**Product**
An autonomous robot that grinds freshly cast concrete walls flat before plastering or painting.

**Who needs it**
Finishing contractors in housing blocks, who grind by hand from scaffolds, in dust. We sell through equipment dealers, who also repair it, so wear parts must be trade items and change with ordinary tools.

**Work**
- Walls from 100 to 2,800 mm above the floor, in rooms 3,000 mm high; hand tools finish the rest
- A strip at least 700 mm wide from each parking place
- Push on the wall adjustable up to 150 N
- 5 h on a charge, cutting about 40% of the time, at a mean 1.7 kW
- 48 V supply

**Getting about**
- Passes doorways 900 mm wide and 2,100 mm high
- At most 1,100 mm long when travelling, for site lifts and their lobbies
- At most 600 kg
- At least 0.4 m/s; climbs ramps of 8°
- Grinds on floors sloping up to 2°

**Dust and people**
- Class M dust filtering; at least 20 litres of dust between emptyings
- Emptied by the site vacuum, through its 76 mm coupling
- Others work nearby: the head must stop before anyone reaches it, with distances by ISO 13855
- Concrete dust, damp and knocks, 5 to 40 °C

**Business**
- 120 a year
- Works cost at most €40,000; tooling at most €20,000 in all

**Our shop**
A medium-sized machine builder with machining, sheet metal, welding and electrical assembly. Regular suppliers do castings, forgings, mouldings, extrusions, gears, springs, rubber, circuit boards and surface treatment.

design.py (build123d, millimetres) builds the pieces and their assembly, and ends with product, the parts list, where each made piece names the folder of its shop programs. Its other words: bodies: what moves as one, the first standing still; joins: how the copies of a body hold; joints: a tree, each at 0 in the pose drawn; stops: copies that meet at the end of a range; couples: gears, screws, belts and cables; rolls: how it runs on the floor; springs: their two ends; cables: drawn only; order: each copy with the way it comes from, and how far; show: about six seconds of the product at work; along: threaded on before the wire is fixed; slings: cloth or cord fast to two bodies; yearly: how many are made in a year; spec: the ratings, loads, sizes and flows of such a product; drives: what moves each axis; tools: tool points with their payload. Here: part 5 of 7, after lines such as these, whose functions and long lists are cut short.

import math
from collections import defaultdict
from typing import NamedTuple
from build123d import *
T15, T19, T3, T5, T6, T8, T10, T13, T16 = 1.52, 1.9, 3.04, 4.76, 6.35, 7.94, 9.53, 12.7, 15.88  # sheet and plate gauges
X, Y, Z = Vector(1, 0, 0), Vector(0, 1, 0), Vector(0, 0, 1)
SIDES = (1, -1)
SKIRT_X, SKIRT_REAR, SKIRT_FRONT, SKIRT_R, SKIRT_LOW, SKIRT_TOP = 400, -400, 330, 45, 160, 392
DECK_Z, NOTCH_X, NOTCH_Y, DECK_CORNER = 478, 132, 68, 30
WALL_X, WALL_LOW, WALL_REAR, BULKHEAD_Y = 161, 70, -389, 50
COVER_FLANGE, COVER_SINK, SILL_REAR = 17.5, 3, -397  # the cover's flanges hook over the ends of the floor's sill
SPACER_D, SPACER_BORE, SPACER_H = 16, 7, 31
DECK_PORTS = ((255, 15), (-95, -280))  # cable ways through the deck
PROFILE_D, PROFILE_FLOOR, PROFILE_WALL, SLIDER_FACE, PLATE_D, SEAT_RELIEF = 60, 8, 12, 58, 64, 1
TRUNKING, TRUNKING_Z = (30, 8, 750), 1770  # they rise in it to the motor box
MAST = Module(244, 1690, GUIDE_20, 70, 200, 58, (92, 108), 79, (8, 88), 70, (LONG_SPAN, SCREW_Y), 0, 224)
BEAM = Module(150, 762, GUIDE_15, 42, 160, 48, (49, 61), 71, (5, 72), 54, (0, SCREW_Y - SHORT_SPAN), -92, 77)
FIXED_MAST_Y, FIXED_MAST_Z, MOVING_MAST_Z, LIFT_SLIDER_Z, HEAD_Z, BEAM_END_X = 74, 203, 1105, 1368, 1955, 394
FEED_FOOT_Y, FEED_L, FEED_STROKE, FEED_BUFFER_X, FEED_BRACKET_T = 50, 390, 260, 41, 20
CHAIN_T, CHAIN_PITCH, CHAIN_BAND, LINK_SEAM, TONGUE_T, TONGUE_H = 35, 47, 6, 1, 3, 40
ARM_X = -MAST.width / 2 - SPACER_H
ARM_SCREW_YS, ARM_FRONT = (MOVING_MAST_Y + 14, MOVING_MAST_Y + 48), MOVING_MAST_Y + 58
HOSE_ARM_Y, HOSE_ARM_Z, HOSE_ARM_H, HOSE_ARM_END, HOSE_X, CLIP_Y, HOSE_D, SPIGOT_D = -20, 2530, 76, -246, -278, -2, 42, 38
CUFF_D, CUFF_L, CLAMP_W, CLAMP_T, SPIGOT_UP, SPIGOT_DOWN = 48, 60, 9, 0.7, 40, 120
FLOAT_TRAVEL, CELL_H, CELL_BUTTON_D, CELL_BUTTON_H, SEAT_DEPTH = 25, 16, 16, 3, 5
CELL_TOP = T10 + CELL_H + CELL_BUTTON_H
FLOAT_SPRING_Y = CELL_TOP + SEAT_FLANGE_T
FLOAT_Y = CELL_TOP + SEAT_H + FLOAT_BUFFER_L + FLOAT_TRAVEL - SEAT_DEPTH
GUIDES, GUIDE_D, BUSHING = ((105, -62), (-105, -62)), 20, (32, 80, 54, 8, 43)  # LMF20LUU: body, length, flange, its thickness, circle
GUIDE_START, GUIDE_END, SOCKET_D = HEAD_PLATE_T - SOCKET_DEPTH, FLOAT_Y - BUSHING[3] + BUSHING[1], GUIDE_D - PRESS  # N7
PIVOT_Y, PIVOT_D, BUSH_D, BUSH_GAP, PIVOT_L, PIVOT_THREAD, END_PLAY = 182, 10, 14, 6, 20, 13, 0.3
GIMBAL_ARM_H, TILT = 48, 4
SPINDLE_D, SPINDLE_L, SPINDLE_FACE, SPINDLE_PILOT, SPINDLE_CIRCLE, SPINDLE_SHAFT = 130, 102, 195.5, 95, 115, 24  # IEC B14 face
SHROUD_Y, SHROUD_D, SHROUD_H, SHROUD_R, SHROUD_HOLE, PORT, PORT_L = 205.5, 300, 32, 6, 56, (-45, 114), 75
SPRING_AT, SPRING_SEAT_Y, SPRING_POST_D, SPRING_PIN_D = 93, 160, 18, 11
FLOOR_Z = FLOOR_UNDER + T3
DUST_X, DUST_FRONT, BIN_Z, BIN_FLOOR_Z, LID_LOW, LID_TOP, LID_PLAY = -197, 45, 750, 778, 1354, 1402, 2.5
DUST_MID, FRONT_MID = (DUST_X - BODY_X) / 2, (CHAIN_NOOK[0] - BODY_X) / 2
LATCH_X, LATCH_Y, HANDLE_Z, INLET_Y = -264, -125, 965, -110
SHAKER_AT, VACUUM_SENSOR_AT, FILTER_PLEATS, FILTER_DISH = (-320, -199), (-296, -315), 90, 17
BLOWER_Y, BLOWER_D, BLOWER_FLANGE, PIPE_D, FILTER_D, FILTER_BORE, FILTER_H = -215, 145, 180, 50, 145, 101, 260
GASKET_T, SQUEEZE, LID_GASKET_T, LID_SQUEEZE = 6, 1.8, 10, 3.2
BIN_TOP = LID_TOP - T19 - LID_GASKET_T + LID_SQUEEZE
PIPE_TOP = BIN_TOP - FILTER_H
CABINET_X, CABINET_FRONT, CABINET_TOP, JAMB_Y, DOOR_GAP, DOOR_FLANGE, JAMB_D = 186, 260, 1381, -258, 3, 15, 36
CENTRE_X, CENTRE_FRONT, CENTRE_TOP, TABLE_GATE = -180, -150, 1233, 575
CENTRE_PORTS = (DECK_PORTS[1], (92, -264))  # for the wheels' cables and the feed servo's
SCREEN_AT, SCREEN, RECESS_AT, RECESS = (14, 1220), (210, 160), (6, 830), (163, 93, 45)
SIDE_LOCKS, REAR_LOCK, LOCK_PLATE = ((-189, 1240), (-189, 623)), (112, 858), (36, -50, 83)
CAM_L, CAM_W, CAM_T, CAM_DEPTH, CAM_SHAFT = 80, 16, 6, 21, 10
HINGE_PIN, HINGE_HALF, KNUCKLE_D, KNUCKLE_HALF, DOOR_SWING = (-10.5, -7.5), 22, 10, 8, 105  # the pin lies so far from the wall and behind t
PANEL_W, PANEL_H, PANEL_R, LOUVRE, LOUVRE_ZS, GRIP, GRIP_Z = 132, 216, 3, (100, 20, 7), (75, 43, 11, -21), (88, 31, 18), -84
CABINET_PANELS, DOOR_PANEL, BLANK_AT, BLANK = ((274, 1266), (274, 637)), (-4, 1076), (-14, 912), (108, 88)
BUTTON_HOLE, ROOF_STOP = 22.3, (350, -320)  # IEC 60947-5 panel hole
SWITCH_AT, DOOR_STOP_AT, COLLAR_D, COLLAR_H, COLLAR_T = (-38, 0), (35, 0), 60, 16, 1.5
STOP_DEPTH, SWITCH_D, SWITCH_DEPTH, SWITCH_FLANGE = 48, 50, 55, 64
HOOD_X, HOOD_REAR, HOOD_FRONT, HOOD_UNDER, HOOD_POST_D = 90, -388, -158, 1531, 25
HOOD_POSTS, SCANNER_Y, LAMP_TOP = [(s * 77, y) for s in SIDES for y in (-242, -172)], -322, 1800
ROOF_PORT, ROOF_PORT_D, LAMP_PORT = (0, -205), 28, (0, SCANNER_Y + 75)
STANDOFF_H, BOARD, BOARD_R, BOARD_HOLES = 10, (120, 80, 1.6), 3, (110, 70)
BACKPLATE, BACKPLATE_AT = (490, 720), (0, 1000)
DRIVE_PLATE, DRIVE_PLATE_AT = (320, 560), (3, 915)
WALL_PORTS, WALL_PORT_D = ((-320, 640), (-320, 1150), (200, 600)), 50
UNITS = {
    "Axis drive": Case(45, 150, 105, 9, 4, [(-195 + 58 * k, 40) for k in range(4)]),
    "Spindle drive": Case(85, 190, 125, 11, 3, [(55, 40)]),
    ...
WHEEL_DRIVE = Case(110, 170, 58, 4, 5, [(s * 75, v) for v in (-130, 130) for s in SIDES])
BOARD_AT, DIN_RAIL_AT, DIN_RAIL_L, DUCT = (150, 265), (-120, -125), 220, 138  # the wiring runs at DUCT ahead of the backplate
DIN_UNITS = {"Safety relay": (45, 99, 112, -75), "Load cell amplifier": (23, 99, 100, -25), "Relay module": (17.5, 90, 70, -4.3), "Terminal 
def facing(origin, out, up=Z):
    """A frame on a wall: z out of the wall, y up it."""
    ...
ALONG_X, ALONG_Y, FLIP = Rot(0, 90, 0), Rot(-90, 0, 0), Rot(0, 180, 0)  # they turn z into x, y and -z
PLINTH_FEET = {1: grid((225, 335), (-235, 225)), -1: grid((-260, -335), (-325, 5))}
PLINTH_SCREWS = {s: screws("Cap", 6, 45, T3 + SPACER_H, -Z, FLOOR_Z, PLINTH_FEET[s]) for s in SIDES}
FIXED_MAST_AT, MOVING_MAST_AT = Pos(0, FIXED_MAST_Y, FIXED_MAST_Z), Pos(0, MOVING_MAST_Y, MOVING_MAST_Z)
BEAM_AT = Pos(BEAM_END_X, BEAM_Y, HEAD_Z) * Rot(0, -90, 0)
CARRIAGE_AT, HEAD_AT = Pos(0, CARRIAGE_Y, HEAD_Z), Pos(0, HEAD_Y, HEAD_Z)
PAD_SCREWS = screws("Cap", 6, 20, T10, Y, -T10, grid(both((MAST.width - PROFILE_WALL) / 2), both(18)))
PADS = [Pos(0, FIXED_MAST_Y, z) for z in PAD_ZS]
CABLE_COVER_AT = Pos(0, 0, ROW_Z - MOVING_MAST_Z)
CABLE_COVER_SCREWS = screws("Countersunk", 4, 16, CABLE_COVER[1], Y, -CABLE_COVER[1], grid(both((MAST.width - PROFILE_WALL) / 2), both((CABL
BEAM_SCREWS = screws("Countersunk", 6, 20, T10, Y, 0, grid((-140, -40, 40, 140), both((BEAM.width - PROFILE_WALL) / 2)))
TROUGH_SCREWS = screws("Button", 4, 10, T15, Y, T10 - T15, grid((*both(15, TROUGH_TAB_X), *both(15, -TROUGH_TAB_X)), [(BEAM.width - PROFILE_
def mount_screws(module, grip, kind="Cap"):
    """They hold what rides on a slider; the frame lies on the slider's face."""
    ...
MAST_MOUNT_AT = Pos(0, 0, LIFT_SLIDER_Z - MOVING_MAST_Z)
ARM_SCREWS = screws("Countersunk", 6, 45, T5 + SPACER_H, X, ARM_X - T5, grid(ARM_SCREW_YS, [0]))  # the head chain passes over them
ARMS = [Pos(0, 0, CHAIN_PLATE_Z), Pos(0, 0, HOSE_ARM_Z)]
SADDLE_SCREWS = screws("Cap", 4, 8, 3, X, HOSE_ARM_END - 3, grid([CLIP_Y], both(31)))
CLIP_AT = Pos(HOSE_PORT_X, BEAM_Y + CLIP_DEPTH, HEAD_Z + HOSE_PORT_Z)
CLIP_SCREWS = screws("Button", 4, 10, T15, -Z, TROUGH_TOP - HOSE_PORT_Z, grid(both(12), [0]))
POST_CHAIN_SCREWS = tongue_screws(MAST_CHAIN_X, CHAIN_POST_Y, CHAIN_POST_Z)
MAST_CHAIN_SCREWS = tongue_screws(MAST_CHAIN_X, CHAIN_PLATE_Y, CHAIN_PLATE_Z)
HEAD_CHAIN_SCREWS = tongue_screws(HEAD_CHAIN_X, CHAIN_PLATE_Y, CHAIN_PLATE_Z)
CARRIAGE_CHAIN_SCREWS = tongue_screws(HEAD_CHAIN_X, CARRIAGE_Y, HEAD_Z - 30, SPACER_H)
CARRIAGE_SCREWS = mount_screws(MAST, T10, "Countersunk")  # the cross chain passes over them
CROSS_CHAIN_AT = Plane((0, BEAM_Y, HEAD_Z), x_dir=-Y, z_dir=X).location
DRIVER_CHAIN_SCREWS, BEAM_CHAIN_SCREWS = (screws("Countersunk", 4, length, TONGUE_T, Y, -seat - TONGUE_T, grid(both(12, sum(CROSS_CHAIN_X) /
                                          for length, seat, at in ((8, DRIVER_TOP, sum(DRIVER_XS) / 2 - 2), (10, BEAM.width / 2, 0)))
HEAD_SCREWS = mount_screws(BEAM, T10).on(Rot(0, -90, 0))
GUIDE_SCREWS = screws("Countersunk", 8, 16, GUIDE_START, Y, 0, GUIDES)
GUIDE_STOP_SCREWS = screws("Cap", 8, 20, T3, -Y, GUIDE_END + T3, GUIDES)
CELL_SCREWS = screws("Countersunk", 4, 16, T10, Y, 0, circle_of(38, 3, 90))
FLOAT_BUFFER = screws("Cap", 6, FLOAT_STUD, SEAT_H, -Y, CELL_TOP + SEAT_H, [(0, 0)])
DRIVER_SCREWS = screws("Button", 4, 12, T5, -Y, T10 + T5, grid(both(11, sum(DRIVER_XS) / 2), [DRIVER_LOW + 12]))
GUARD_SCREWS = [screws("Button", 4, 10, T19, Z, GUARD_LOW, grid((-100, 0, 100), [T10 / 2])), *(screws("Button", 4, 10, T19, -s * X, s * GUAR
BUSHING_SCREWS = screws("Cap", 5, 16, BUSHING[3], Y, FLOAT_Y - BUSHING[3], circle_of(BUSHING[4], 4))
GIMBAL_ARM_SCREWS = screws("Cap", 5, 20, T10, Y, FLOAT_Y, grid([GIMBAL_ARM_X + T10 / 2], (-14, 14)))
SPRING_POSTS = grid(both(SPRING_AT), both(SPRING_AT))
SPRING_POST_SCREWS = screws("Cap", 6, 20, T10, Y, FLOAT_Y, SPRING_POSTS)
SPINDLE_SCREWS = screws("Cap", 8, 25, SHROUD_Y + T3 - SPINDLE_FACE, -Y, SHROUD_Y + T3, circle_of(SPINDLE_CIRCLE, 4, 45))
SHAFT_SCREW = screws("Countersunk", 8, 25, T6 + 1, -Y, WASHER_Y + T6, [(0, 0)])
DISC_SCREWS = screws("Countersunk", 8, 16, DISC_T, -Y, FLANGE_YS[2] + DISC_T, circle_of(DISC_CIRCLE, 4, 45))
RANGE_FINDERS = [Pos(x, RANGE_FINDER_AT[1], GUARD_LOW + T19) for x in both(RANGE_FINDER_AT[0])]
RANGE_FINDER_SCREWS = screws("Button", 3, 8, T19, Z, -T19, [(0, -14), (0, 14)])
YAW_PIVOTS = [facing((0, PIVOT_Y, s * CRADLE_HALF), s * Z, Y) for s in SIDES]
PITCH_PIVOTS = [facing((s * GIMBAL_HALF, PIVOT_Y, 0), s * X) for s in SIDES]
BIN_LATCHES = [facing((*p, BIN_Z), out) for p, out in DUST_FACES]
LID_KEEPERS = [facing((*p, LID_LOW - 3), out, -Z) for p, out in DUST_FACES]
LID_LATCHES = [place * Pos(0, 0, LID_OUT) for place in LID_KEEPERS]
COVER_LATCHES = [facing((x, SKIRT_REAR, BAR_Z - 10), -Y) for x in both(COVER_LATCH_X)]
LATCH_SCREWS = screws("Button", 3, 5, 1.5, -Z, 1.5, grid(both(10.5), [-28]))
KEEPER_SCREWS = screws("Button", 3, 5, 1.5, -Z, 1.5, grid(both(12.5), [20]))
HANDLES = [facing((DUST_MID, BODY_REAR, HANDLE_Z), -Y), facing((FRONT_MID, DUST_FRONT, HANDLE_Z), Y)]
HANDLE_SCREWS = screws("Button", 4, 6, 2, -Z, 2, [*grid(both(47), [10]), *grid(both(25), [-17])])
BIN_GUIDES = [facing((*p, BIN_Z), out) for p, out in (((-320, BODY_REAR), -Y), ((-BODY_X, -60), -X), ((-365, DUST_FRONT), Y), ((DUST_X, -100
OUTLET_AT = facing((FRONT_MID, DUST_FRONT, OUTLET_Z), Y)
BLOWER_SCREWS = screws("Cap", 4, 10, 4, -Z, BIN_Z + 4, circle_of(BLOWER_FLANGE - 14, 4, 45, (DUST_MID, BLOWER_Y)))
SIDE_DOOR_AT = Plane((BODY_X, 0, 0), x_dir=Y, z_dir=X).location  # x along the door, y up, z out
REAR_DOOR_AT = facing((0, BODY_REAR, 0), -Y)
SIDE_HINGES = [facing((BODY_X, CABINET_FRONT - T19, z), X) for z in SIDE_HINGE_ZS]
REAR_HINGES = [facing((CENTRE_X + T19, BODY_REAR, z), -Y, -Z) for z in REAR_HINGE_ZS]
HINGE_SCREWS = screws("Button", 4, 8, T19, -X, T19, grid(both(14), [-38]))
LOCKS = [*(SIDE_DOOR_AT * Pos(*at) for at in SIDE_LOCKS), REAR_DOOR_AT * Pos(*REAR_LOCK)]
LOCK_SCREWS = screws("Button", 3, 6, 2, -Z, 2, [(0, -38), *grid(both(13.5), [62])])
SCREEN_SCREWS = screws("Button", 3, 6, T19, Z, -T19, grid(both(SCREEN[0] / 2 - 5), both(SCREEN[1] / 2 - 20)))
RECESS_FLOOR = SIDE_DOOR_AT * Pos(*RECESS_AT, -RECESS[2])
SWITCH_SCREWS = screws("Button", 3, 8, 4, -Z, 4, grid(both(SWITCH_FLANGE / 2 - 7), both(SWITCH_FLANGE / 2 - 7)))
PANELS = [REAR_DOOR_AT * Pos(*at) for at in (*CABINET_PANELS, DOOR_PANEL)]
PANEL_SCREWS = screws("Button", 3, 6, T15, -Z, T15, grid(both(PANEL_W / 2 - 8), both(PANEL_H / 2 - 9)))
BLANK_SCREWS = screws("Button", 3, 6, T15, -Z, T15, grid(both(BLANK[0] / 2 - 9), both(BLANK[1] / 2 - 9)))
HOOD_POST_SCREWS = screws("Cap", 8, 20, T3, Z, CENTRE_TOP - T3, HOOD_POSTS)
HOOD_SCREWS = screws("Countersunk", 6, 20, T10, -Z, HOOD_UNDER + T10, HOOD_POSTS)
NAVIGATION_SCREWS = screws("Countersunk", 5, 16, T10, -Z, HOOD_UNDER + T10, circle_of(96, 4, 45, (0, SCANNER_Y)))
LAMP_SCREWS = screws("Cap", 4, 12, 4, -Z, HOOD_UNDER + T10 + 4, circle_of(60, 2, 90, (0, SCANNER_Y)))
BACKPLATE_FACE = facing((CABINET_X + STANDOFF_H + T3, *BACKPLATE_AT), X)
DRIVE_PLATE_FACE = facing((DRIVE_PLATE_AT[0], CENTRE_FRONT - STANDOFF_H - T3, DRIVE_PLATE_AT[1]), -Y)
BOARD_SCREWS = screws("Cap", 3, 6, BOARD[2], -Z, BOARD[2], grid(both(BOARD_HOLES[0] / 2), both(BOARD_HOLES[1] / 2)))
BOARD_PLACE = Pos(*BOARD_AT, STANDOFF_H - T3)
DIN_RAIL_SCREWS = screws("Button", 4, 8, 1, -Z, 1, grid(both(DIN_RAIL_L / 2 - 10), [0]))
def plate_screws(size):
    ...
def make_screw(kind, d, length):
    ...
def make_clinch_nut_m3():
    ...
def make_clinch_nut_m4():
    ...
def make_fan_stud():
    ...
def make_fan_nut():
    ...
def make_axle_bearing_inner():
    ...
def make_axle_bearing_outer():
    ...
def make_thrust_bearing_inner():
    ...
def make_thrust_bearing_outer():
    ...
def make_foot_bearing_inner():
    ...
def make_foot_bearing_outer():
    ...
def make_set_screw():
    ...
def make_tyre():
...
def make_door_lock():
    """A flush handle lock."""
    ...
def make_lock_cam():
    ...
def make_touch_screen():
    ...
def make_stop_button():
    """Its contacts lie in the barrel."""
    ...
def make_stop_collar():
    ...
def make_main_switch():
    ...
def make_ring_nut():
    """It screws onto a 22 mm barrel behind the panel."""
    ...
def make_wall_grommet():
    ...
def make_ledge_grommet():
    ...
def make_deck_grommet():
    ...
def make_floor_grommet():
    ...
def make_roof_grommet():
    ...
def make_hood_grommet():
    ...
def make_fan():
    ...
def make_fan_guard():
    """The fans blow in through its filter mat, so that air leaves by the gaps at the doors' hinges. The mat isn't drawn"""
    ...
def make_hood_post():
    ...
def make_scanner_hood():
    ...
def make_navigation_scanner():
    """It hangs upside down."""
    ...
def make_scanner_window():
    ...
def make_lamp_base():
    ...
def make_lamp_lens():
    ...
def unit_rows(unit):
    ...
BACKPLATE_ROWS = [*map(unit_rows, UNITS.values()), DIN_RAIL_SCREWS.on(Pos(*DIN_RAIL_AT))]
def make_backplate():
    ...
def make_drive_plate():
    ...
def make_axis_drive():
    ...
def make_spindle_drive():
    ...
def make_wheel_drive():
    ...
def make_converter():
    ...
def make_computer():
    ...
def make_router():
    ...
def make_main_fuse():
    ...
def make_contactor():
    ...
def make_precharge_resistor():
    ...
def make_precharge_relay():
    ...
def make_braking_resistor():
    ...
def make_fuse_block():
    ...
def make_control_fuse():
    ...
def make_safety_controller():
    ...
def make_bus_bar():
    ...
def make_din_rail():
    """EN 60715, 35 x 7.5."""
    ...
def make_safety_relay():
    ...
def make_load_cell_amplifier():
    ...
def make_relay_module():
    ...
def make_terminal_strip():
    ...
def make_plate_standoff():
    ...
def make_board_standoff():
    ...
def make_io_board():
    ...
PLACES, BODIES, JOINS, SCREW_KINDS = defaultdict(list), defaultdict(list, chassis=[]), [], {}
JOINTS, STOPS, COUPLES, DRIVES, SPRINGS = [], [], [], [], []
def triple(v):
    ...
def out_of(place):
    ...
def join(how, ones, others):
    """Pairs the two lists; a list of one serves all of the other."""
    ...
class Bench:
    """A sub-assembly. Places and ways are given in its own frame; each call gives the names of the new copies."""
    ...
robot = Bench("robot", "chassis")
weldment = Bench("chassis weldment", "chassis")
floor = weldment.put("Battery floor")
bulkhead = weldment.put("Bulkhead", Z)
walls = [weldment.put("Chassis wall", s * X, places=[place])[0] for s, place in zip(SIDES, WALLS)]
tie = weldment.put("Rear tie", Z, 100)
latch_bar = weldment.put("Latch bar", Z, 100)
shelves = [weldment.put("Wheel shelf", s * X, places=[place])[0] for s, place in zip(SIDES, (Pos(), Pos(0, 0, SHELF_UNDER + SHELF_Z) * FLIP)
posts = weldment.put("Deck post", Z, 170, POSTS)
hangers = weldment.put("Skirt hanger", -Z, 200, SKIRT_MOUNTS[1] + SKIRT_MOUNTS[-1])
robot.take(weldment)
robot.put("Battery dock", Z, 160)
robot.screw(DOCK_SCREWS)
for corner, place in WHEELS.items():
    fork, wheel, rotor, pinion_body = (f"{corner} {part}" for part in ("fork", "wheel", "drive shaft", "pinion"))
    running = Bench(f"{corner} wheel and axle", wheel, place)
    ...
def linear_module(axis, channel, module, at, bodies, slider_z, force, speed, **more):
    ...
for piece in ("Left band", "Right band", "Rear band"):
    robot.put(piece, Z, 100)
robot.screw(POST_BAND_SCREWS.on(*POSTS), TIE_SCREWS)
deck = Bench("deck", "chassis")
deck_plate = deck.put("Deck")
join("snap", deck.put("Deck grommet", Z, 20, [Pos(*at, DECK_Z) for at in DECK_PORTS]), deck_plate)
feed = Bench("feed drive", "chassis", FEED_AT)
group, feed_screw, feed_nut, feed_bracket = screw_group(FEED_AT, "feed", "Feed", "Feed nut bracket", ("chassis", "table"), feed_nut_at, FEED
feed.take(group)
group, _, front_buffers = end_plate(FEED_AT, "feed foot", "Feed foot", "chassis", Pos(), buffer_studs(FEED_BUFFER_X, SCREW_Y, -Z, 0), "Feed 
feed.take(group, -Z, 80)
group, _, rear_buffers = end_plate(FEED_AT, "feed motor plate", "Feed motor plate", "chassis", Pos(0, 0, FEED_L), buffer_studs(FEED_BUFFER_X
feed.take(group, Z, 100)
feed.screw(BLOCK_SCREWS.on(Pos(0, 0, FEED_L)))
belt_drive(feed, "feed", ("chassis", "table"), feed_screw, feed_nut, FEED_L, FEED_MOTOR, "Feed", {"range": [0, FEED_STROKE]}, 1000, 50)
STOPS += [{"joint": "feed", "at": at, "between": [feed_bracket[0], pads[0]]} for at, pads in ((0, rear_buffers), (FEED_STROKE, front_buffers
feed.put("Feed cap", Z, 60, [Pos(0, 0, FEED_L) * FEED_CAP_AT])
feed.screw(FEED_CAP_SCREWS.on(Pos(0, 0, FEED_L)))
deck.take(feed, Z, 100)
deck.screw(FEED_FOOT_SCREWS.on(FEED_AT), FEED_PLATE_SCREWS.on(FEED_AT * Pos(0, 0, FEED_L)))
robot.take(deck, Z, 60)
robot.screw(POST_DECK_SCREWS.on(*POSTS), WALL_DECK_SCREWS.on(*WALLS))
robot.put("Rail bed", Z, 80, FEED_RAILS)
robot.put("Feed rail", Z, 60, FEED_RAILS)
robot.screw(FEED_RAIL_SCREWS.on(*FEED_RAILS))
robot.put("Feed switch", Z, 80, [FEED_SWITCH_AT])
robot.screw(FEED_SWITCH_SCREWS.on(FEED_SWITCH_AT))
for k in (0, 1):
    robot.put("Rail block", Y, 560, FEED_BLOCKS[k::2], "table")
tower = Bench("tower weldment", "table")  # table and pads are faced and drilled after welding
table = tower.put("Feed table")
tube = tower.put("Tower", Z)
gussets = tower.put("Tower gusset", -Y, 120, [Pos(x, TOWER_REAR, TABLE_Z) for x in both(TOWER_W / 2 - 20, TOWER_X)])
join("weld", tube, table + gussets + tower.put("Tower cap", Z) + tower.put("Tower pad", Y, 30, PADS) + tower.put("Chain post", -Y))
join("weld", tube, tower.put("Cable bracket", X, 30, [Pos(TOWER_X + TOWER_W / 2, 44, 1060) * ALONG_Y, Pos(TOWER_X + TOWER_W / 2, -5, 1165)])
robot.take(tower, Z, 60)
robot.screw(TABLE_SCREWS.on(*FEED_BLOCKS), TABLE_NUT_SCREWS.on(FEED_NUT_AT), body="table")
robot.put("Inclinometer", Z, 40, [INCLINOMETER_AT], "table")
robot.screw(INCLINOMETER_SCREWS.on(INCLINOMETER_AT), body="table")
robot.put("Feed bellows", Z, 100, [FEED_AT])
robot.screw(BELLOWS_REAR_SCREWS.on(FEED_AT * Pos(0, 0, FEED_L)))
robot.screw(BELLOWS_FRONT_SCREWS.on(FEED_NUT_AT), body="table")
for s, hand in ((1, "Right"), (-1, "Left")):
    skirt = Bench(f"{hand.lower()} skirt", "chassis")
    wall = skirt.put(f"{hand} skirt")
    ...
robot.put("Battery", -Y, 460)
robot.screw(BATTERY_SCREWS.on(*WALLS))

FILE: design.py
robot.sheet("Battery cover", [LATCH_SCREWS.on(*COVER_LATCHES)], Z, 12, COVER_AT, then=[-Y * 40], turn={"at": [0, SKIRT_REAR + COVER_FLANGE, WALL_LOW + T5 / 2], "axis": [1, 0, 0], "angle": 6})


def latches(keepers, levers):
    for keeper, lever in zip(keepers, levers):
        robot.unit(out_of(keeper), 20, ("Latch keeper", keeper, None), ("Toggle latch", lever, None))
    robot.screw(KEEPER_SCREWS.on(*keepers), LATCH_SCREWS.on(*levers))


latches(COVER_LATCHES, COVER_LATCHES)

# ---------------------------------------------------------------- 5. the body weldment (TIG, dressed), and what it houses
body = Bench("body weldment", "chassis")
rim = body.put("Plinth rim")
floors = [body.put(piece, Z)[0] for piece in ("Left floor", "Right floor")]
lower_wall = body.put("Blower lower wall", Z, 260)
blower_walls = [body.sheet(piece, [LATCH_SCREWS.on(*places)], Z, 260)[0] for piece, places in (("Blower outer wall", BIN_LATCHES[:2]), ("Blower inner wall", BIN_LATCHES[2:]))]
blower_deck = body.put("Blower deck", Z)
join("weld", blower_deck, body.put("Bin guide", Z, 30, BIN_GUIDES))
cabinet_walls = body.sheet("Cabinet corner", [PANEL_SCREWS.on(*PANELS[:2])], Z, 900, fans=PANELS[:2]) + body.put("Cabinet wall", Z, 900)
centre_wall = body.put("Centre wall", Z, 900)
centre_floor = body.put("Centre floor", -Y, 260)
join("weld", centre_floor, centre_wall + cabinet_walls[1:])
rebates = [body.put(piece, out_of(at), 30, [at]) for piece, at in (("Side rebate", SIDE_DOOR_AT), ("Rear rebate", REAR_DOOR_AT))]
centre_roof = body.put("Centre roof", Z, 200)
join("weld", rim, floors)
join("weld", floors[:1], lower_wall + blower_walls[1:] + centre_wall)
join("weld", lower_wall, blower_walls)
join("weld", floors[1:], cabinet_walls)
join("weld", blower_walls[:1] + cabinet_walls[:1], blower_walls[1:] + cabinet_walls[1:])
join("weld", blower_deck, blower_walls)
join("weld", body.put("Cabinet roof", Z), cabinet_walls + rebates[0])
join("weld", rebates[0], cabinet_walls[:1] + floors[1:])
join("weld", rebates[1], cabinet_walls[1:] + centre_roof)
join("weld", cabinet_walls[1:], centre_wall + centre_roof)
join("weld", centre_wall, centre_roof)
for front, size, wall in ((BACKPLATE_FACE, BACKPLATE, cabinet_walls[1:]), (DRIVE_PLATE_FACE, DRIVE_PLATE, centre_wall)):
    join("press", body.put("Plate standoff", -out_of(front), 14, [front * p * Pos(0, 0, -T3 - STANDOFF_H) for p in plate_screws(size).places]), wall)
robot.put("Spacer", Z, 60, [Pos(*p, DECK_Z) for s in SIDES for p in PLINTH_FEET[s]])
robot.take(body, Z, 1450)
robot.screw(PLINTH_SCREWS[1], then=[Z * 20, X * 220])
robot.screw(PLINTH_SCREWS[-1], then=[Z * 260])
for wall, x, way, ports, then in ((cabinet_walls[1:], CABINET_X, -X, WALL_PORTS[:2], [-Y * 120]), (cabinet_walls[1:], CABINET_X, -X, WALL_PORTS[2:], [Y * 180]),
                                  (centre_wall, CENTRE_X + T19, X, WALL_PORTS[:1], [-Y * 120]), (blower_walls[1:], DUST_X - T19, -X, WALL_PORTS[:1], [Vector(-77, 50), Z * 160])):
    join("snap", robot.put("Wall grommet", way, 20, [facing((x, *port), way) for port in ports], then=then), wall)
join("snap", robot.put("Floor grommet", Z, 20, [Pos(*DECK_PORTS[0], FLOOR_Z)], then=[X * 220]), floors[1:])
join("snap", robot.put("Floor grommet", Z, 20, [Pos(*at, TABLE_GATE + T3) for at in CENTRE_PORTS], then=[-Y * 180]), centre_floor)
join("snap", robot.put("Roof grommet", Z, 200, [Pos(*ROOF_PORT, CENTRE_TOP)]), centre_roof)
blower = robot.put("Blower", Z, 200, [Pos(DUST_MID, BLOWER_Y, BIN_Z)])
robot.screw(BLOWER_SCREWS)
join("glue", blower, robot.put("Blower gasket", Z, 30, [Pos(DUST_MID, BLOWER_Y, BIN_FLOOR_Z - GASKET_T + SQUEEZE)]))
THROUGH_SIDE_DOOR = [Y * 170, X * 220]
robot.fans(PANELS[:2], THROUGH_SIDE_DOOR)


def louvre_panel(bench, place, number):
    panel = Bench(f"louvre panel {number}", bench.body, bench.at * place)
    join("weld", panel.put("Louvre panel"), panel.put("Grip pocket", -Z, 30, [Pos(0, GRIP_Z, -GRIP[2])]))
    bench.take(panel, out_of(place), 30)
    bench.screw(PANEL_SCREWS.on(place))


def panel_control(bench, head, place, wall, then=()):
    bench.put_out(head, [place], STOP_DEPTH + 5)
    bench.put("Ring nut", -out_of(place), STOP_DEPTH + 2, [place * Pos(0, 0, -wall)], then=then)


for k in (0, 1):
    louvre_panel(robot, PANELS[k], k + 1)
panel_control(robot, "Stop button", Pos(*ROOF_STOP, CABINET_TOP), T19, [-X * 30, Y * 170, X * 220])

controls = Bench("control backplate", "chassis", BACKPLATE_FACE)
plate = controls.sheet("Backplate", BACKPLATE_ROWS, t=T3)
join("press", controls.put("Board standoff", -Z, 14, [Pos(*BOARD_AT, -T3 - BOARD[2]) * p for p in BOARD_SCREWS.places]), plate)
for piece, unit in UNITS.items():
    controls.put(piece, Z, 140, [Pos(*at) for at in unit.places])
    controls.screw(unit_rows(unit))
controls.put("IO board", Z, 140, [BOARD_PLACE])
din_rail = controls.put("DIN rail", Z, 140, [Pos(*DIN_RAIL_AT)])
controls.screw(BOARD_SCREWS.on(BOARD_PLACE), DIN_RAIL_SCREWS.on(Pos(*DIN_RAIL_AT)))
for piece, unit in DIN_UNITS.items():
    join("snap", controls.put(piece, Z, 140, [Pos(*DIN_RAIL_AT) * Pos(unit[3], 0)]), din_rail)
robot.take(controls, X, 260)
robot.screw(plate_screws(BACKPLATE).on(BACKPLATE_FACE))
robot.put("Hood post", Z, 60, [Pos(*p) for p in HOOD_POSTS])
robot.screw(HOOD_POST_SCREWS, then=[-Z * 30, -Y * 260])
wheel_drives = Bench("wheel drive plate", "chassis", DRIVE_PLATE_FACE)
wheel_drives.sheet("Drive plate", [unit_rows(WHEEL_DRIVE)], t=T3)
wheel_drives.put("Wheel drive", Z, 70, [Pos(*at) for at in WHEEL_DRIVE.places])
wheel_drives.screw(unit_rows(WHEEL_DRIVE))
robot.take(wheel_drives, -Y, 260)
robot.screw(plate_screws(DRIVE_PLATE).on(DRIVE_PLATE_FACE))

hood = Bench("scanner hood", "chassis")
join("snap", hood.put("Scanner hood"), hood.put("Hood grommet", Z, 20, [Pos(*LAMP_PORT, HOOD_UNDER + T10)]))
hood.unit(-Z, 60, *((piece, Pos(0, SCANNER_Y, HOOD_UNDER), None) for piece in ("Navigation scanner", "Scanner window")))
hood.screw(NAVIGATION_SCREWS)
hood.unit(Z, 60, *((piece, Pos(0, SCANNER_Y, HOOD_UNDER + T10), None) for piece in ("Lamp base", "Lamp lens")))
hood.screw(LAMP_SCREWS)
robot.take(hood, Z, 160)
robot.screw(HOOD_SCREWS)


def hinged(bench, leaf, hinges):
    for place in hinges:
        at = bench.at.inverse() * place
        join("weld", leaf, bench.unit(-Z, 60, ("Hinge wall leaf", at, "chassis"), ("Hinge door leaf", at, None))[1:])


seals = [robot.put(piece, out_of(at), 30, [at]) for piece, at in (("Side seal", SIDE_DOOR_AT), ("Rear seal", REAR_DOOR_AT))]
join("glue", seals[0] + seals[1], rebates[0] + rebates[1])
side = Bench("side door", "side door", SIDE_DOOR_AT)
side_door = side.sheet("Side door", [LOCK_SCREWS.on(*(Pos(*at) for at in SIDE_LOCKS))])
recess_at = SIDE_DOOR_AT.inverse() * RECESS_FLOOR
join("weld", side_door, side.sheet("Control recess", [SWITCH_SCREWS.on(recess_at * Pos(*SWITCH_AT))], -Z, 60, recess_at * Pos(0, 0, -T19)))
hinged(side, side_door, SIDE_HINGES)
side.put("Touch screen", Z, 60, [Pos(*SCREEN_AT)])
side.screw(SCREEN_SCREWS.on(Pos(*SCREEN_AT)))
side.put("Main switch", Z, 110, [recess_at * Pos(*SWITCH_AT)])
side.screw(SWITCH_SCREWS.on(recess_at * Pos(*SWITCH_AT)), then=[Z * 50])
side.put("Stop collar", Z, 60, [recess_at * Pos(*DOOR_STOP_AT)])
panel_control(side, "Stop button", recess_at * Pos(*DOOR_STOP_AT, COLLAR_T), T19 + COLLAR_T)
robot.take(side, X, 130)
rear = Bench("rear door", "rear door", REAR_DOOR_AT)
rear_rows = [LOCK_SCREWS.on(Pos(*REAR_LOCK)), PANEL_SCREWS.on(Pos(*DOOR_PANEL)), BLANK_SCREWS.on(Pos(*BLANK_AT))]
rear_door = rear.sheet("Rear door", rear_rows, fans=[Pos(*DOOR_PANEL)])
hinged(rear, rear_door, REAR_HINGES)
rear.fans([Pos(*DOOR_PANEL)])
louvre_panel(rear, Pos(*DOOR_PANEL), 3)
robot.take(rear, -Y, 80)
robot.screw(HINGE_SCREWS.on(*SIDE_HINGES, *REAR_HINGES))
for name, hinges, locks, s in (("side door", SIDE_HINGES, dict(zip(("upper lock", "lower lock"), LOCKS)), -1), ("rear door", REAR_HINGES, {"rear lock": LOCKS[2]}, 1)):
    robot.joint(name, "hinge", "chassis", (hinges[0] * Pos(HINGE_PIN[0], 0, HINGE_PIN[1])).position, Z * -s, range=[0, DOOR_SWING], after={lock: 90 for lock in locks})
    for lock, place in locks.items():
        axis = out_of(place) * s
        parts = robot.unit(out_of(place), 40, ("Door lock", place, name), ("Lock cam", place * Rot(0, 0, 90 - 90 * s), lock), turn={"at": triple(place.position), "axis": triple(axis), "angle": 90})
        robot.screw(LOCK_SCREWS.on(place), body=name)
        robot.joint(lock, "hinge", name, (place * Pos(0, 0, -CAM_DEPTH / 2)).position, axis, range=[0, 90], holds_by=parts)
STOPS += [{"joint": name, "at": 0, "between": leaf + seal} for name, leaf, seal in zip(("side door", "rear door"), (side_door, rear_door), seals)]
robot.put("Blank plate", -Y, 20, [REAR_DOOR_AT * Pos(*BLANK_AT)], "rear door")
robot.screw(rear_rows[2].on(REAR_DOOR_AT), body="rear door")

# ---------------------------------------------------------------- 6. masts and beam
# The beam passes down in front of the body with the feed out. With the carriage at its top, the mast stows with the feed in, its cap level with the fixed mast's.
robot.take(linear_module("lift", "Fixed mast", MAST, FIXED_MAST_AT, ("table", "mast"), LIFT_SLIDER_Z - FIXED_MAST_Z, 1500, 150, after={"feed": FEED_STROKE}), Y, 300)

for s, numbers in zip(SIDES, ((0, 1), (2, 3))):
    robot.screw(PAD_SCREWS.only(*numbers).on(PADS[0]), body="table", then=[X * s * 25, Y * 300])
robot.screw(PAD_SCREWS.on(*PADS[1:]), body="table")
moving_mast = linear_module("carriage", "Moving mast", MAST, MOVING_MAST_AT, ("mast", "carriage"), HEAD_Z - MOVING_MAST_Z, 1500, 200, after={"feed": FEED_STROKE})
moving_mast.put("Cable cover", -Y, 20, [CABLE_COVER_AT])
moving_mast.screw(CABLE_COVER_SCREWS.on(CABLE_COVER_AT))
join("glue", moving_mast.put("Trunking", X, 20, [Pos(MAST.width / 2, PROFILE_D / 2, TRUNKING_Z - MOVING_MAST_Z)]), ["Moving mast-1"])
robot.take(moving_mast, Y, 200)
robot.screw(mount_screws(MAST, PROFILE_FLOOR).on(MOVING_MAST_AT * MAST_MOUNT_AT), body="mast")
chain_bracket = Bench("chain bracket", "mast")
join("weld", chain_bracket.put("Chain arm", places=ARMS[:1]), chain_bracket.put("Chain plate", -Y))
robot.put("Spacer", -X, 40, [arm * Pos(ARM_X, y) * ALONG_X for arm in ARMS for y in ARM_SCREW_YS], "mast")
robot.take(chain_bracket, -X, 200)
robot.put("Hose arm", -X, 60, ARMS[1:], "mast")
robot.put("Hose saddle", -X, 30, ARMS[1:], "mast")
robot.screw(ARM_SCREWS.on(*ARMS), SADDLE_SCREWS.on(ARMS[1]), body="mast")
beam = Bench("carriage with beam", "carriage")
beam.take(linear_module("cross", "Beam", BEAM, BEAM_AT, ("carriage", "cross slide"), BEAM_END_X, 1000, 150))
beam.put("Carriage plate", -Y, 120, [CARRIAGE_AT])
beam.screw(BEAM_SCREWS.on(CARRIAGE_AT))
robot.take(beam, Y, 120)
robot.screw(CARRIAGE_SCREWS.on(CARRIAGE_AT), body="carriage")

# ---------------------------------------------------------------- 7. head
base = Bench("head base", "cross slide", HEAD_AT)
head_plate = base.put("Head plate")
guide_places = [Pos(x, 0, z) for x, z in GUIDES]
join("press", base.put("Guide shaft", Y, 40, guide_places), head_plate)
base.put("Load cell", Y, 40)
base.put("Chain driver", Z, 40)
base.screw(GUIDE_SCREWS, CELL_SCREWS, DRIVER_SCREWS)
base.put("Spring seat", Y, 20, [Pos(0, CELL_TOP) * ALONG_Y])
float_buffer = base.put_out("Float buffer", FLOAT_BUFFER.places, 20)
robot.take(base, Y, 60)
head = Bench("head", "cross slide", HEAD_AT)
head.steps = robot.steps
head.screw(HEAD_SCREWS)
robot.put("Cross chain", None, places=[CROSS_CHAIN_AT], body="carriage", in_place="threaded")
robot.screw(BEAM_CHAIN_SCREWS.on(CROSS_CHAIN_AT), body="carriage")
robot.screw(DRIVER_CHAIN_SCREWS.on(CROSS_CHAIN_AT), body="cross slide")
trough = Bench("cable trough", "carriage", CARRIAGE_AT * TROUGH_AT)
join("snap", trough.put("Cable trough"), trough.put("Edge trim", -Z, 20))
trough.put("Hose clip", Z, 80, [trough.at.inverse() * CLIP_AT])
trough.screw(CLIP_SCREWS.on(CLIP_AT).seen_from(trough.at))
robot.take(trough, Z, 120)
robot.screw(TROUGH_SCREWS.on(CARRIAGE_AT), body="carriage")
float_spring = head.put("Float spring", Y, 130, [Pos(0, FLOAT_SPRING_Y) * ALONG_Y])
floating = Bench("float frame", "float", HEAD_AT)
float_plate = floating.put("Float plate")
bushings = floating.put("Ball bushing", -Y, 90, guide_places)
floating.screw(BUSHING_SCREWS.on(*guide_places))
arms = floating.put("Gimbal arm", Y, 40, [Pos(), FLIP])
tilt_stops = floating.put("Spring post", Y, 40, [Pos(x, 0, z) for x, z in SPRING_POSTS])
floating.screw(GIMBAL_ARM_SCREWS.on(Pos(), FLIP), SPRING_POST_SCREWS)
join("press", [floating.put("Pivot bush", -s * X, 30, [place])[0] for s, place in zip(SIDES, PITCH_PIVOTS)], arms)
head.take(floating, Y, 140)
stop_washers = head.put("Stop washer", Y, 60, [place * Pos(0, GUIDE_END) * ALONG_Y for place in guide_places])
head.screw(GUIDE_STOP_SCREWS)
centring_springs = head.put("Centring spring", Y, 60, [Pos(x, SPRING_SEAT_Y, z) * ALONG_Y for x, z in SPRING_POSTS], "float")
gimbal = Bench("gimbal", "gimbal", HEAD_AT)
gimbal_ring = gimbal.put("Gimbal ring")
join("press", [gimbal.put("Pivot bush", -s * Z, 30, [place])[0] for s, place in zip(SIDES, YAW_PIVOTS)], gimbal_ring)
gimbal.put("Spindle cradle", Y, 60, body="head")
gimbal.put_out("Shoulder screw", YAW_PIVOTS, 40, "head")
spindle_motor, spindle_shaft = gimbal.unit(-Y, 120, ("Spindle motor", Pos(), "head"), ("Spindle shaft", ALONG_Y, "disc"))
hood_of_disc = Bench("shroud", "head", HEAD_AT)
shroud = hood_of_disc.put("Shroud", places=[Pos(0, SHROUD_Y) * ALONG_Y])
port_end = Pos(PORT[0], SHROUD_Y - PORT_L, PORT[1]) * ALONG_Y
shroud_port = hood_of_disc.put("Shroud port", -Y, 30, [port_end])
join("weld", shroud, shroud_port)
join("clamp", shroud, hood_of_disc.put("Brush ring", Y))
gimbal.take(hood_of_disc, Y, 140)
gimbal.screw(SPINDLE_SCREWS, body="head")
gimbal.put("Disc flange", Y, 60, [ALONG_Y], "disc")
gimbal.put("Shaft washer", Y, 30, body="disc")
gimbal.screw(SHAFT_SCREW, body="disc")
disc = gimbal.put("Diamond disc", Y, 30, body="disc")
gimbal.screw(DISC_SCREWS, body="disc")
head.take(gimbal, Y, 160)
head.put_out("Shoulder screw", PITCH_PIVOTS, 40, "gimbal")
cuff = head.put("Hose cuff", -Y, CUFF_L, [port_end * Pos(0, 0, -CUFF_L / 2)], "head", then=[Z * 80])
join("press", cuff, shroud_port)
join("clamp", head.put("Hose clamp", -Y, CUFF_L, [port_end * Pos(0, 0, CUFF_L / 4)], "head", then=[Z * 80]), cuff)
guard = Bench("head guard", "cross slide", HEAD_AT)
guard.put("Head guard")
guard.put("Range finder", Z, 60, RANGE_FINDERS)
guard.screw(RANGE_FINDER_SCREWS.on(*RANGE_FINDERS))
head.take(guard, -Z, 80)
head.screw(*GUARD_SCREWS)
head.joint("float", "slide", "cross slide", (0, FLOAT_Y, GUIDES[0][1]), Y, range=[-FLOAT_TRAVEL, 0])
head.joint("pitch", "hinge", "float", (0, PIVOT_Y, 0), X, moves="gimbal", range=[-TILT, TILT])
head.joint("yaw", "hinge", "gimbal", (0, PIVOT_Y, 0), Z, moves="head", range=[-TILT, TILT])
head.joint("spindle", "hinge", "head", (0, SPINDLE_FACE - 20, 0), Y, moves="disc")
DRIVES.append({"joint": "spindle", "by": [spindle_motor, spindle_shaft], "rated": 7, "peak": 14, "speed": 18000})
STOPS += [{"joint": "float", "at": 0, "between": [bushings[0], stop_washers[0]]}, {"joint": "float", "at": -FLOAT_TRAVEL, "between": [float_plate[0], float_buffer[0]]}]
STOPS += [{"joint": joint, "at": at, "between": [shroud[0], tilt_stops[k]]} for joint, at, k in (("pitch", TILT, 0), ("pitch", -TILT, 1), ("yaw", -TILT, 0), ("yaw", TILT, 2))]
SPRINGS.append({"copy": float_spring[0], "from": ["cross slide", head.point(0, FLOAT_SPRING_Y, 0)], "to": ["float", head.point(0, FLOAT_Y + SEAT_DEPTH, 0)]})
SPRINGS += [{"copy": name, "from": ["float", head.point(x, SPRING_SEAT_Y, z)], "to": ["head", head.point(x, SHROUD_Y, z)]} for name, (x, z) in zip(centring_springs, SPRING_POSTS)]

# ---------------------------------------------------------------- 8. chains, dust bin and lid
robot.put("Mast chain", None, body="table", in_place="threaded")
robot.screw(POST_CHAIN_SCREWS, body="table")
robot.screw(MAST_CHAIN_SCREWS, body="mast")
robot.put("Spacer", -Y, 40, [p * Pos(0, 0, -TONGUE_T - SPACER_H) for p in CARRIAGE_CHAIN_SCREWS.places], "carriage")
robot.put("Head chain", None, body="mast", in_place="threaded")
robot.screw(HEAD_CHAIN_SCREWS, body="mast")
robot.screw(CARRIAGE_CHAIN_SCREWS, body="carriage", then=[-Z * 120])

dust_bin = Bench("dust bin", "chassis")
bin_floor = dust_bin.put("Bin floor")
standpipe = dust_bin.put("Standpipe", Z, 30, [Pos(DUST_MID, BLOWER_Y, BIN_FLOOR_Z + T19)])
bin_walls = [dust_bin.sheet(piece, bin_screws(*faces), (X + Y).normalized() * s, 400)[0] for piece, faces, s in (("Bin outer wall", (0, 1), -1), ("Bin inner wall", (2,), 1))]
join("weld", bin_walls, dust_bin.put("Bin baffle", Y, 20, then=[Z * 600]))
join("weld", bin_floor, standpipe + bin_walls)
join("weld", bin_walls[:1], bin_walls[1:])
outlet = dust_bin.put_out("Bin outlet", [OUTLET_AT], 30)
join("weld", outlet, bin_walls[1:])
join("press", dust_bin.put_out("Outlet cap", [OUTLET_AT], 30), outlet)
dust_bin.put_out("Chest handle", HANDLES, 30)
dust_bin.screw(HANDLE_SCREWS.on(*HANDLES))
join("press", dust_bin.put("Filter cartridge", Z, 300, [Pos(DUST_MID, BLOWER_Y, PIPE_TOP)]), standpipe)  # its lip seal grips the pipe, and the lid holds it down
robot.take(dust_bin, Z, 32, [-X * 260])
lid = Bench("bin lid", "chassis")
lid_top = lid.put("Lid top")
lid_rims = [lid.sheet(piece, [LATCH_SCREWS.on(*places)], -Z)[0] for piece, places in (("Lid outer rim", LID_LATCHES[:2]), ("Lid inner rim", LID_LATCHES[2:]))]
spigot = lid.put("Inlet spigot", Z, 130, [Pos(HOSE_X, INLET_Y, LID_TOP - SPIGOT_DOWN)])
join("weld", lid_top, lid_rims + spigot)
join("weld", lid_rims[:1], lid_rims[1:])
join("glue", lid_top, lid.put("Lid gasket", -Z, 130) + lid.put("Filter gasket", -Z, 130, [Pos(DUST_MID, BLOWER_Y, BIN_TOP - LID_SQUEEZE)]))
for piece, at in (("Filter shaker", SHAKER_AT), ("Vacuum sensor", VACUUM_SENSOR_AT)):
    panel_control(lid, piece, Pos(*at, LID_TOP), T19)
robot.take(lid, Z, 125, [-X * 260])
latches(BIN_LATCHES + LID_KEEPERS, BIN_LATCHES + LID_LATCHES)
LID_CUFF_AT = Pos(HOSE_X, INLET_Y, LID_TOP + SPIGOT_UP - CUFF_L / 2)
cuff = robot.put("Hose cuff", Z, CUFF_L, [LID_CUFF_AT])
join("press", cuff, spigot)
join("clamp", robot.put("Hose clamp", Z, CUFF_L, [LID_CUFF_AT * Pos(0, 0, CUFF_L / 4)]), cuff)


def placed(name, piece):
    return [place * piece for place in PLACES[name]]


if __name__ == "__main__":
    assembly = Compound(children=[
        *placed("Battery floor", make_battery_floor()),  # Battery floor
        *placed("Bulkhead", make_bulkhead()),  # Bulkhead
        *placed("Chassis wall", make_chassis_wall()),  # Chassis wall
        *placed("Rear tie", make_rear_tie()),  # Rear tie
        *placed("Latch bar", make_latch_bar()),  # Latch bar
        *placed("Wheel shelf", make_wheel_shelf()),  # Wheel shelf
        *placed("Deck post", make_deck_post()),  # Deck post
        *placed("Skirt hanger", make_skirt_hanger()),  # Skirt hanger
        *placed("Battery dock", make_battery_dock()),  # Battery dock
        *placed("Cap screw M6x16 with thread lock", make_screw("Cap", 6, 16)),  # Cap screw M6x16 with thread lock
        *placed("Axle", make_axle()),  # Axle
        *placed("Hub key", make_hub_key()),  # Hub key
        *placed("Hub", make_hub()),  # Hub
        *placed("Tyre", make_tyre()),  # Tyre
        *placed("Axle spacer", make_axle_spacer()),  # Axle spacer
        *placed("Gear case", make_gear_case()),  # Gear case
        *placed("Axle bearing outer", make_axle_bearing_outer()),  # Axle bearing outer
        *placed("Axle bearing inner", make_axle_bearing_inner()),  # Axle bearing inner
        *placed("Fork leg", make_fork_leg()),  # Fork leg
        *placed("Wheel motor", make_wheel_motor()),  # Wheel motor
        *placed("Wheel motor shaft", make_wheel_motor_shaft()),  # Wheel motor shaft
        *placed("Button screw M5x25 with thread lock", make_screw("Button", 5, 25)),  # Button screw M5x25 with thread lock
        *placed("Pulley key", make_pulley_key()),  # Pulley key
        *placed("Wheel pulley", make_wheel_pulley()),  # Wheel pulley
        *placed("Set screw", make_set_screw()),  # Set screw
        *placed("Drive pulley", make_drive_pulley()),  # Drive pulley
        *placed("Wheel belt", make_wheel_belt()),  # Wheel belt
        *placed("Case plug", make_case_plug()),  # Case plug
        *placed("Case cover", make_case_cover()),  # Case cover
        *placed("Countersunk screw M3x10 with thread lock", make_screw("Countersunk", 3, 10)),  # Countersunk screw M3x10 with thread lock
        *placed("Fork plate", make_fork_plate()),  # Fork plate
        *placed("Countersunk screw M6x25 with thread lock", make_screw("Countersunk", 6, 25)),  # Countersunk screw M6x25 with thread lock
        *placed("Slewing gear", make_slewing_gear()),  # Slewing gear
        *placed("Slewing race", make_slewing_race()),  # Slewing race
        *placed("Cap screw M5x20 with thread lock", make_screw("Cap", 5, 20)),  # Cap screw M5x20 with thread lock
        *placed("Steering stop", make_steering_stop()),  # Steering stop
        *placed("Cap screw M8x25 with thread lock", make_screw("Cap", 8, 25)),  # Cap screw M8x25 with thread lock
        *placed("Cap screw M6x20 with thread lock", make_screw("Cap", 6, 20)),  # Cap screw M6x20 with thread lock
        *placed("Steering motor", make_steering_motor()),  # Steering motor
        *placed("Steering motor shaft", make_steering_motor_shaft()),  # Steering motor shaft
        *placed("Steering pinion", make_steering_pinion()),  # Steering pinion
        *placed("Left band", make_left_band()),  # Left band
        *placed("Right band", make_right_band()),  # Right band
        *placed("Rear band", make_rear_band()),  # Rear band
        *placed("Button screw M4x12 with thread lock", make_screw("Button", 4, 12)),  # Button screw M4x12 with thread lock
        *placed("Button screw M4x8 with thread lock", make_screw("Button", 4, 8)),  # Button screw M4x8 with thread lock
        *placed("Deck", make_deck()),  # Deck
        *placed("Deck grommet", make_deck_grommet()),  # Deck grommet
        *placed("Feed ball screw", make_feed_ball_screw()),  # Feed ball screw
        *placed("Feed ball nut", make_feed_ball_nut()),  # Feed ball nut
        *placed("Feed nut bracket", make_feed_nut_bracket()),  # Feed nut bracket
        *placed("Button screw M6x25 with thread lock", make_screw("Button", 6, 25)),  # Button screw M6x25 with thread lock
        *placed("Bearing block", make_bearing_block()),  # Bearing block
        *placed("Thrust bearing outer", make_thrust_bearing_outer()),  # Thrust bearing outer
        *placed("Thrust bearing inner", make_thrust_bearing_inner()),  # Thrust bearing inner
        *placed("Locknut", make_locknut()),  # Locknut
        *placed("Foot bearing outer", make_foot_bearing_outer()),  # Foot bearing outer
        *placed("Foot bearing inner", make_foot_bearing_inner()),  # Foot bearing inner
        *placed("Feed foot", make_feed_foot()),  # Feed foot
        *placed("Feed buffer", make_feed_buffer()),  # Feed buffer
        *placed("Feed motor plate", make_feed_motor_plate()),  # Feed motor plate
        *placed("Countersunk screw M5x20 with thread lock", make_screw("Countersunk", 5, 20)),  # Countersunk screw M5x20 with thread lock
        *placed("Feed servo", make_feed_servo()),  # Feed servo
        *placed("Feed servo shaft", make_feed_servo_shaft()),  # Feed servo shaft
        *placed("Button screw M5x16 with thread lock", make_screw("Button", 5, 16)),  # Button screw M5x16 with thread lock
        *placed("Screw pulley", make_screw_pulley()),  # Screw pulley
        *placed("Motor pulley", make_motor_pulley()),  # Motor pulley
        *placed("Short belt", make_short_belt()),  # Short belt
        *placed("Feed cap", make_feed_cap()),  # Feed cap
        *placed("Button screw M3x8 with thread lock", make_screw("Button", 3, 8)),  # Button screw M3x8 with thread lock
        *placed("Rail bed", make_rail_bed()),  # Rail bed
        *placed("Feed rail", make_feed_rail()),  # Feed rail
        *placed("Feed switch", make_feed_switch()),  # Feed switch
        *placed("Cap screw M5x50 with thread lock", make_screw("Cap", 5, 50)),  # Cap screw M5x50 with thread lock
        *placed("Rail block", make_rail_block()),  # Rail block
        *placed("Feed table", make_feed_table()),  # Feed table
        *placed("Tower", make_tower()),  # Tower
        *placed("Tower gusset", make_tower_gusset()),  # Tower gusset
        *placed("Tower cap", make_tower_cap()),  # Tower cap
        *placed("Tower pad", make_tower_pad()),  # Tower pad
        *placed("Chain post", make_chain_post()),  # Chain post
        *placed("Cable bracket", make_cable_bracket()),  # Cable bracket
        *placed("Inclinometer", make_inclinometer()),  # Inclinometer
        *placed("Cap screw M5x18 with thread lock", make_screw("Cap", 5, 18)),  # Cap screw M5x18 with thread lock
        *placed("Cap screw M6x35 with thread lock", make_screw("Cap", 6, 35)),  # Cap screw M6x35 with thread lock
        *placed("Feed bellows", make_feed_bellows()),  # Feed bellows
        *placed("Button screw M3x10 with thread lock", make_screw("Button", 3, 10)),  # Button screw M3x10 with thread lock
        *placed("Right skirt", make_right_skirt()),  # Right skirt
        *placed("Screw cup", make_screw_cup()),  # Screw cup
        *placed("Right ledge", make_right_ledge()),  # Right ledge
        *placed("Ledge grommet", make_ledge_grommet()),  # Ledge grommet
        *placed("Right safety edge", make_right_safety_edge()),  # Right safety edge
        *placed("Corner scanner", make_corner_scanner()),  # Corner scanner
        *placed("Corner scanner window", make_corner_scanner_window()),  # Corner scanner window
        *placed("Cap screw M4x10 with thread lock", make_screw("Cap", 4, 10)),  # Cap screw M4x10 with thread lock
        *placed("Cap screw M6x12 with thread lock", make_screw("Cap", 6, 12)),  # Cap screw M6x12 with thread lock
        *placed("Left skirt", make_left_skirt()),  # Left skirt
        *placed("Left ledge", make_left_ledge()),  # Left ledge
        *placed("Left safety edge", make_left_safety_edge()),  # Left safety edge
        *placed("Battery", make_battery()),  # Battery
        *placed("Cap screw M5x16 with thread lock", make_screw("Cap", 5, 16)),  # Cap screw M5x16 with thread lock
        *placed("Battery cover", make_battery_cover()),  # Battery cover
        *placed("Clinch nut M3", make_clinch_nut_m3()),  # Clinch nut M3
        *placed("Latch keeper", make_latch_keeper()),  # Latch keeper
        *placed("Toggle latch", make_toggle_latch()),  # Toggle latch

        *placed("Button screw M3x5 with thread lock", make_screw("Button", 3, 5)),  # Button screw M3x5 with thread lock
        *placed("Plinth rim", make_plinth_rim()),  # Plinth rim
        *placed("Left floor", make_left_floor()),  # Left floor
        *placed("Right floor", make_right_floor()),  # Right floor
        *placed("Blower lower wall", make_blower_lower_wall()),  # Blower lower wall
        *placed("Blower outer wall", make_blower_outer_wall()),  # Blower outer wall
        *placed("Blower inner wall", make_blower_inner_wall()),  # Blower inner wall
        *placed("Blower deck", make_blower_deck()),  # Blower deck
        *placed("Bin guide", make_bin_guide()),  # Bin guide
        *placed("Cabinet corner", make_cabinet_corner()),  # Cabinet corner
        *placed("Fan stud", make_fan_stud()),  # Fan stud
        *placed("Cabinet wall", make_cabinet_wall()),  # Cabinet wall
        *placed("Centre wall", make_centre_wall()),  # Centre wall
        *placed("Centre floor", make_centre_floor()),  # Centre floor
        *placed("Side rebate", make_side_rebate()),  # Side rebate
        *placed("Rear rebate", make_rear_rebate()),  # Rear rebate
        *placed("Centre roof", make_centre_roof()),  # Centre roof
        *placed("Cabinet roof", make_cabinet_roof()),  # Cabinet roof
        *placed("Plate standoff", make_plate_standoff()),  # Plate standoff
        *placed("Spacer", make_spacer()),  # Spacer
        *placed("Cap screw M6x45 with thread lock", make_screw("Cap", 6, 45)),  # Cap screw M6x45 with thread lock
        *placed("Wall grommet", make_wall_grommet()),  # Wall grommet
        *placed("Floor grommet", make_floor_grommet()),  # Floor grommet
        *placed("Roof grommet", make_roof_grommet()),  # Roof grommet
        *placed("Blower", make_blower()),  # Blower
        *placed("Blower gasket", make_blower_gasket()),  # Blower gasket
        *placed("Fan", make_fan()),  # Fan
        *placed("Fan guard", make_fan_guard()),  # Fan guard
        *placed("Fan nut", make_fan_nut()),  # Fan nut
        *placed("Louvre panel", make_louvre_panel()),  # Louvre panel
        *placed("Grip pocket", make_grip_pocket()),  # Grip pocket
        *placed("Button screw M3x6 with thread lock", make_screw("Button", 3, 6)),  # Button screw M3x6 with thread lock
        *placed("Stop button", make_stop_button()),  # Stop button
        *placed("Ring nut", make_ring_nut()),  # Ring nut
        *placed("Backplate", make_backplate()),  # Backplate
        *placed("Clinch nut M4", make_clinch_nut_m4()),  # Clinch nut M4
        *placed("Board standoff", make_board_standoff()),  # Board standoff
        *placed("Axis drive", make_axis_drive()),  # Axis drive
        *placed("Spindle drive", make_spindle_drive()),  # Spindle drive
        *placed("Converter", make_converter()),  # Converter
        *placed("Computer", make_computer()),  # Computer
        *placed("Router", make_router()),  # Router
        *placed("Main fuse", make_main_fuse()),  # Main fuse
        *placed("Contactor", make_contactor()),  # Contactor
        *placed("Precharge resistor", make_precharge_resistor()),  # Precharge resistor
        *placed("Precharge relay", make_precharge_relay()),  # Precharge relay
        *placed("Braking resistor", make_braking_resistor()),  # Braking resistor
        *placed("Fuse block", make_fuse_block()),  # Fuse block
        *placed("Bus bar", make_bus_bar()),  # Bus bar
        *placed("Control fuse", make_control_fuse()),  # Control fuse
        *placed("Safety controller", make_safety_controller()),  # Safety controller
        *placed("IO board", make_io_board()),  # IO board
        *placed("DIN rail", make_din_rail()),  # DIN rail
        *placed("Cap screw M3x6 with thread lock", make_screw("Cap", 3, 6)),  # Cap screw M3x6 with thread lock
        *placed("Safety relay", make_safety_relay()),  # Safety relay
        *placed("Load cell amplifier", make_load_cell_amplifier()),  # Load cell amplifier
        *placed("Relay module", make_relay_module()),  # Relay module
        *placed("Terminal strip", make_terminal_strip()),  # Terminal strip
        *placed("Button screw M5x10 with thread lock", make_screw("Button", 5, 10)),  # Button screw M5x10 with thread lock
        *placed("Hood post", make_hood_post()),  # Hood post
        *placed("Cap screw M8x20 with thread lock", make_screw("Cap", 8, 20)),  # Cap screw M8x20 with thread lock
        *placed("Drive plate", make_drive_plate()),  # Drive plate
        *placed("Wheel drive", make_wheel_drive()),  # Wheel drive
        *placed("Scanner hood", make_scanner_hood()),  # Scanner hood
        *placed("Hood grommet", make_hood_grommet()),  # Hood grommet
        *placed("Navigation scanner", make_navigation_scanner()),  # Navigation scanner
        *placed("Scanner window", make_scanner_window()),  # Scanner window
        *placed("Countersunk screw M5x16 with thread lock", make_screw("Countersunk", 5, 16)),  # Countersunk screw M5x16 with thread lock
        *placed("Lamp base", make_lamp_base()),  # Lamp base
        *placed("Lamp lens", make_lamp_lens()),  # Lamp lens
        *placed("Cap screw M4x12 with thread lock", make_screw("Cap", 4, 12)),  # Cap screw M4x12 with thread lock
        *placed("Countersunk screw M6x20 with thread lock", make_screw("Countersunk", 6, 20)),  # Countersunk screw M6x20 with thread lock
        *placed("Side seal", make_side_seal()),  # Side seal
        *placed("Rear seal", make_rear_seal()),  # Rear seal
        *placed("Side door", make_side_door()),  # Side door
        *placed("Control recess", make_control_recess()),  # Control recess
        *placed("Hinge wall leaf", make_hinge_wall_leaf()),  # Hinge wall leaf
        *placed("Hinge door leaf", make_hinge_door_leaf()),  # Hinge door leaf
        *placed("Touch screen", make_touch_screen()),  # Touch screen
        *placed("Main switch", make_main_switch()),  # Main switch
        *placed("Stop collar", make_stop_collar()),  # Stop collar
        *placed("Rear door", make_rear_door()),  # Rear door
        *placed("Door lock", make_door_lock()),  # Door lock
        *placed("Lock cam", make_lock_cam()),  # Lock cam
        *placed("Blank plate", make_blank_plate()),  # Blank plate
        *placed("Fixed mast", make_fixed_mast()),  # Fixed mast
        *placed("Mast rail", make_mast_rail()),  # Mast rail
        *placed("Mast ball screw", make_mast_ball_screw()),  # Mast ball screw
        *placed("Mast ball nut", make_mast_ball_nut()),  # Mast ball nut
        *placed("Nut bracket", make_nut_bracket()),  # Nut bracket
        *placed("Mast slider", make_mast_slider()),  # Mast slider
        *placed("Cap screw M6x30 with thread lock", make_screw("Cap", 6, 30)),  # Cap screw M6x30 with thread lock
        *placed("Mast foot", make_mast_foot()),  # Mast foot
        *placed("Buffer", make_buffer()),  # Buffer
        *placed("Mast motor plate", make_mast_motor_plate()),  # Mast motor plate
        *placed("Countersunk screw M6x30 with thread lock", make_screw("Countersunk", 6, 30)),  # Countersunk screw M6x30 with thread lock
        *placed("Mast strip", make_mast_strip()),  # Mast strip
        *placed("Lift servo", make_lift_servo()),  # Lift servo
        *placed("Lift servo shaft", make_lift_servo_shaft()),  # Lift servo shaft
        *placed("Long belt", make_long_belt()),  # Long belt
        *placed("Mast cap", make_mast_cap()),  # Mast cap
        *placed("Motor box", make_motor_box()),  # Motor box
        *placed("Motor box lid", make_motor_box_lid()),  # Motor box lid
        *placed("Screw brake", make_screw_brake()),  # Screw brake
        *placed("Screw brake hub", make_screw_brake_hub()),  # Screw brake hub
        *placed("Button screw M4x10 with thread lock", make_screw("Button", 4, 10)),  # Button screw M4x10 with thread lock
        *placed("Moving mast", make_moving_mast()),  # Moving mast
        *placed("Cable cover", make_cable_cover()),  # Cable cover
        *placed("Trunking", make_trunking()),  # Trunking
        *placed("Chain arm", make_chain_arm()),  # Chain arm
        *placed("Chain plate", make_chain_plate()),  # Chain plate
        *placed("Hose arm", make_hose_arm()),  # Hose arm
        *placed("Hose saddle", make_hose_saddle()),  # Hose saddle
        *placed("Countersunk screw M6x45 with thread lock", make_screw("Countersunk", 6, 45)),  # Countersunk screw M6x45 with thread lock
        *placed("Cap screw M4x8 with thread lock", make_screw("Cap", 4, 8)),  # Cap screw M4x8 with thread lock
        *placed("Beam", make_beam()),  # Beam
        *placed("Beam rail", make_beam_rail()),  # Beam rail
        *placed("Cap screw M4x16 with thread lock", make_screw("Cap", 4, 16)),  # Cap screw M4x16 with thread lock
        *placed("Beam rail block", make_beam_rail_block()),  # Beam rail block
        *placed("Beam ball screw", make_beam_ball_screw()),  # Beam ball screw
        *placed("Beam ball nut", make_beam_ball_nut()),  # Beam ball nut
        *placed("Beam slider", make_beam_slider()),  # Beam slider
        *placed("Cap screw M4x20 with thread lock", make_screw("Cap", 4, 20)),  # Cap screw M4x20 with thread lock
        *placed("Beam foot", make_beam_foot()),  # Beam foot
        *placed("Beam motor plate", make_beam_motor_plate()),  # Beam motor plate
        *placed("Beam strip", make_beam_strip()),  # Beam strip
        *placed("Slide servo", make_slide_servo()),  # Slide servo
        *placed("Slide servo shaft", make_slide_servo_shaft()),  # Slide servo shaft
        *placed("Beam cap", make_beam_cap()),  # Beam cap
        *placed("Carriage plate", make_carriage_plate()),  # Carriage plate
        *placed("Countersunk screw M8x25 with thread lock", make_screw("Countersunk", 8, 25)),  # Countersunk screw M8x25 with thread lock
        *placed("Head plate", make_head_plate()),  # Head plate
        *placed("Guide shaft", make_guide_shaft()),  # Guide shaft
        *placed("Load cell", make_load_cell()),  # Load cell
        *placed("Chain driver", make_chain_driver()),  # Chain driver
        *placed("Spring seat", make_spring_seat()),  # Spring seat
        *placed("Countersunk screw M4x16 with thread lock", make_screw("Countersunk", 4, 16)),  # Countersunk screw M4x16 with thread lock
        *placed("Float buffer", make_float_buffer()),  # Float buffer
        *placed("Cross chain", make_cross_chain()),  # Cross chain
        *placed("Countersunk screw M4x10 with thread lock", make_screw("Countersunk", 4, 10)),  # Countersunk screw M4x10 with thread lock
        *placed("Countersunk screw M4x8 with thread lock", make_screw("Countersunk", 4, 8)),  # Countersunk screw M4x8 with thread lock
        *placed("Cable trough", make_cable_trough()),  # Cable trough
        *placed("Edge trim", make_edge_trim()),  # Edge trim
        *placed("Hose clip", make_hose_clip()),  # Hose clip
        *placed("Float spring", make_float_spring()),  # Float spring
        *placed("Float plate", make_float_plate()),  # Float plate
        *placed("Ball bushing", make_ball_bushing()),  # Ball bushing
        *placed("Gimbal arm", make_gimbal_arm()),  # Gimbal arm
        *placed("Spring post", make_spring_post()),  # Spring post
        *placed("Pivot bush", make_pivot_bush()),  # Pivot bush
        *placed("Stop washer", make_stop_washer()),  # Stop washer
        *placed("Centring spring", make_centring_spring()),  # Centring spring
        *placed("Gimbal ring", make_gimbal_ring()),  # Gimbal ring
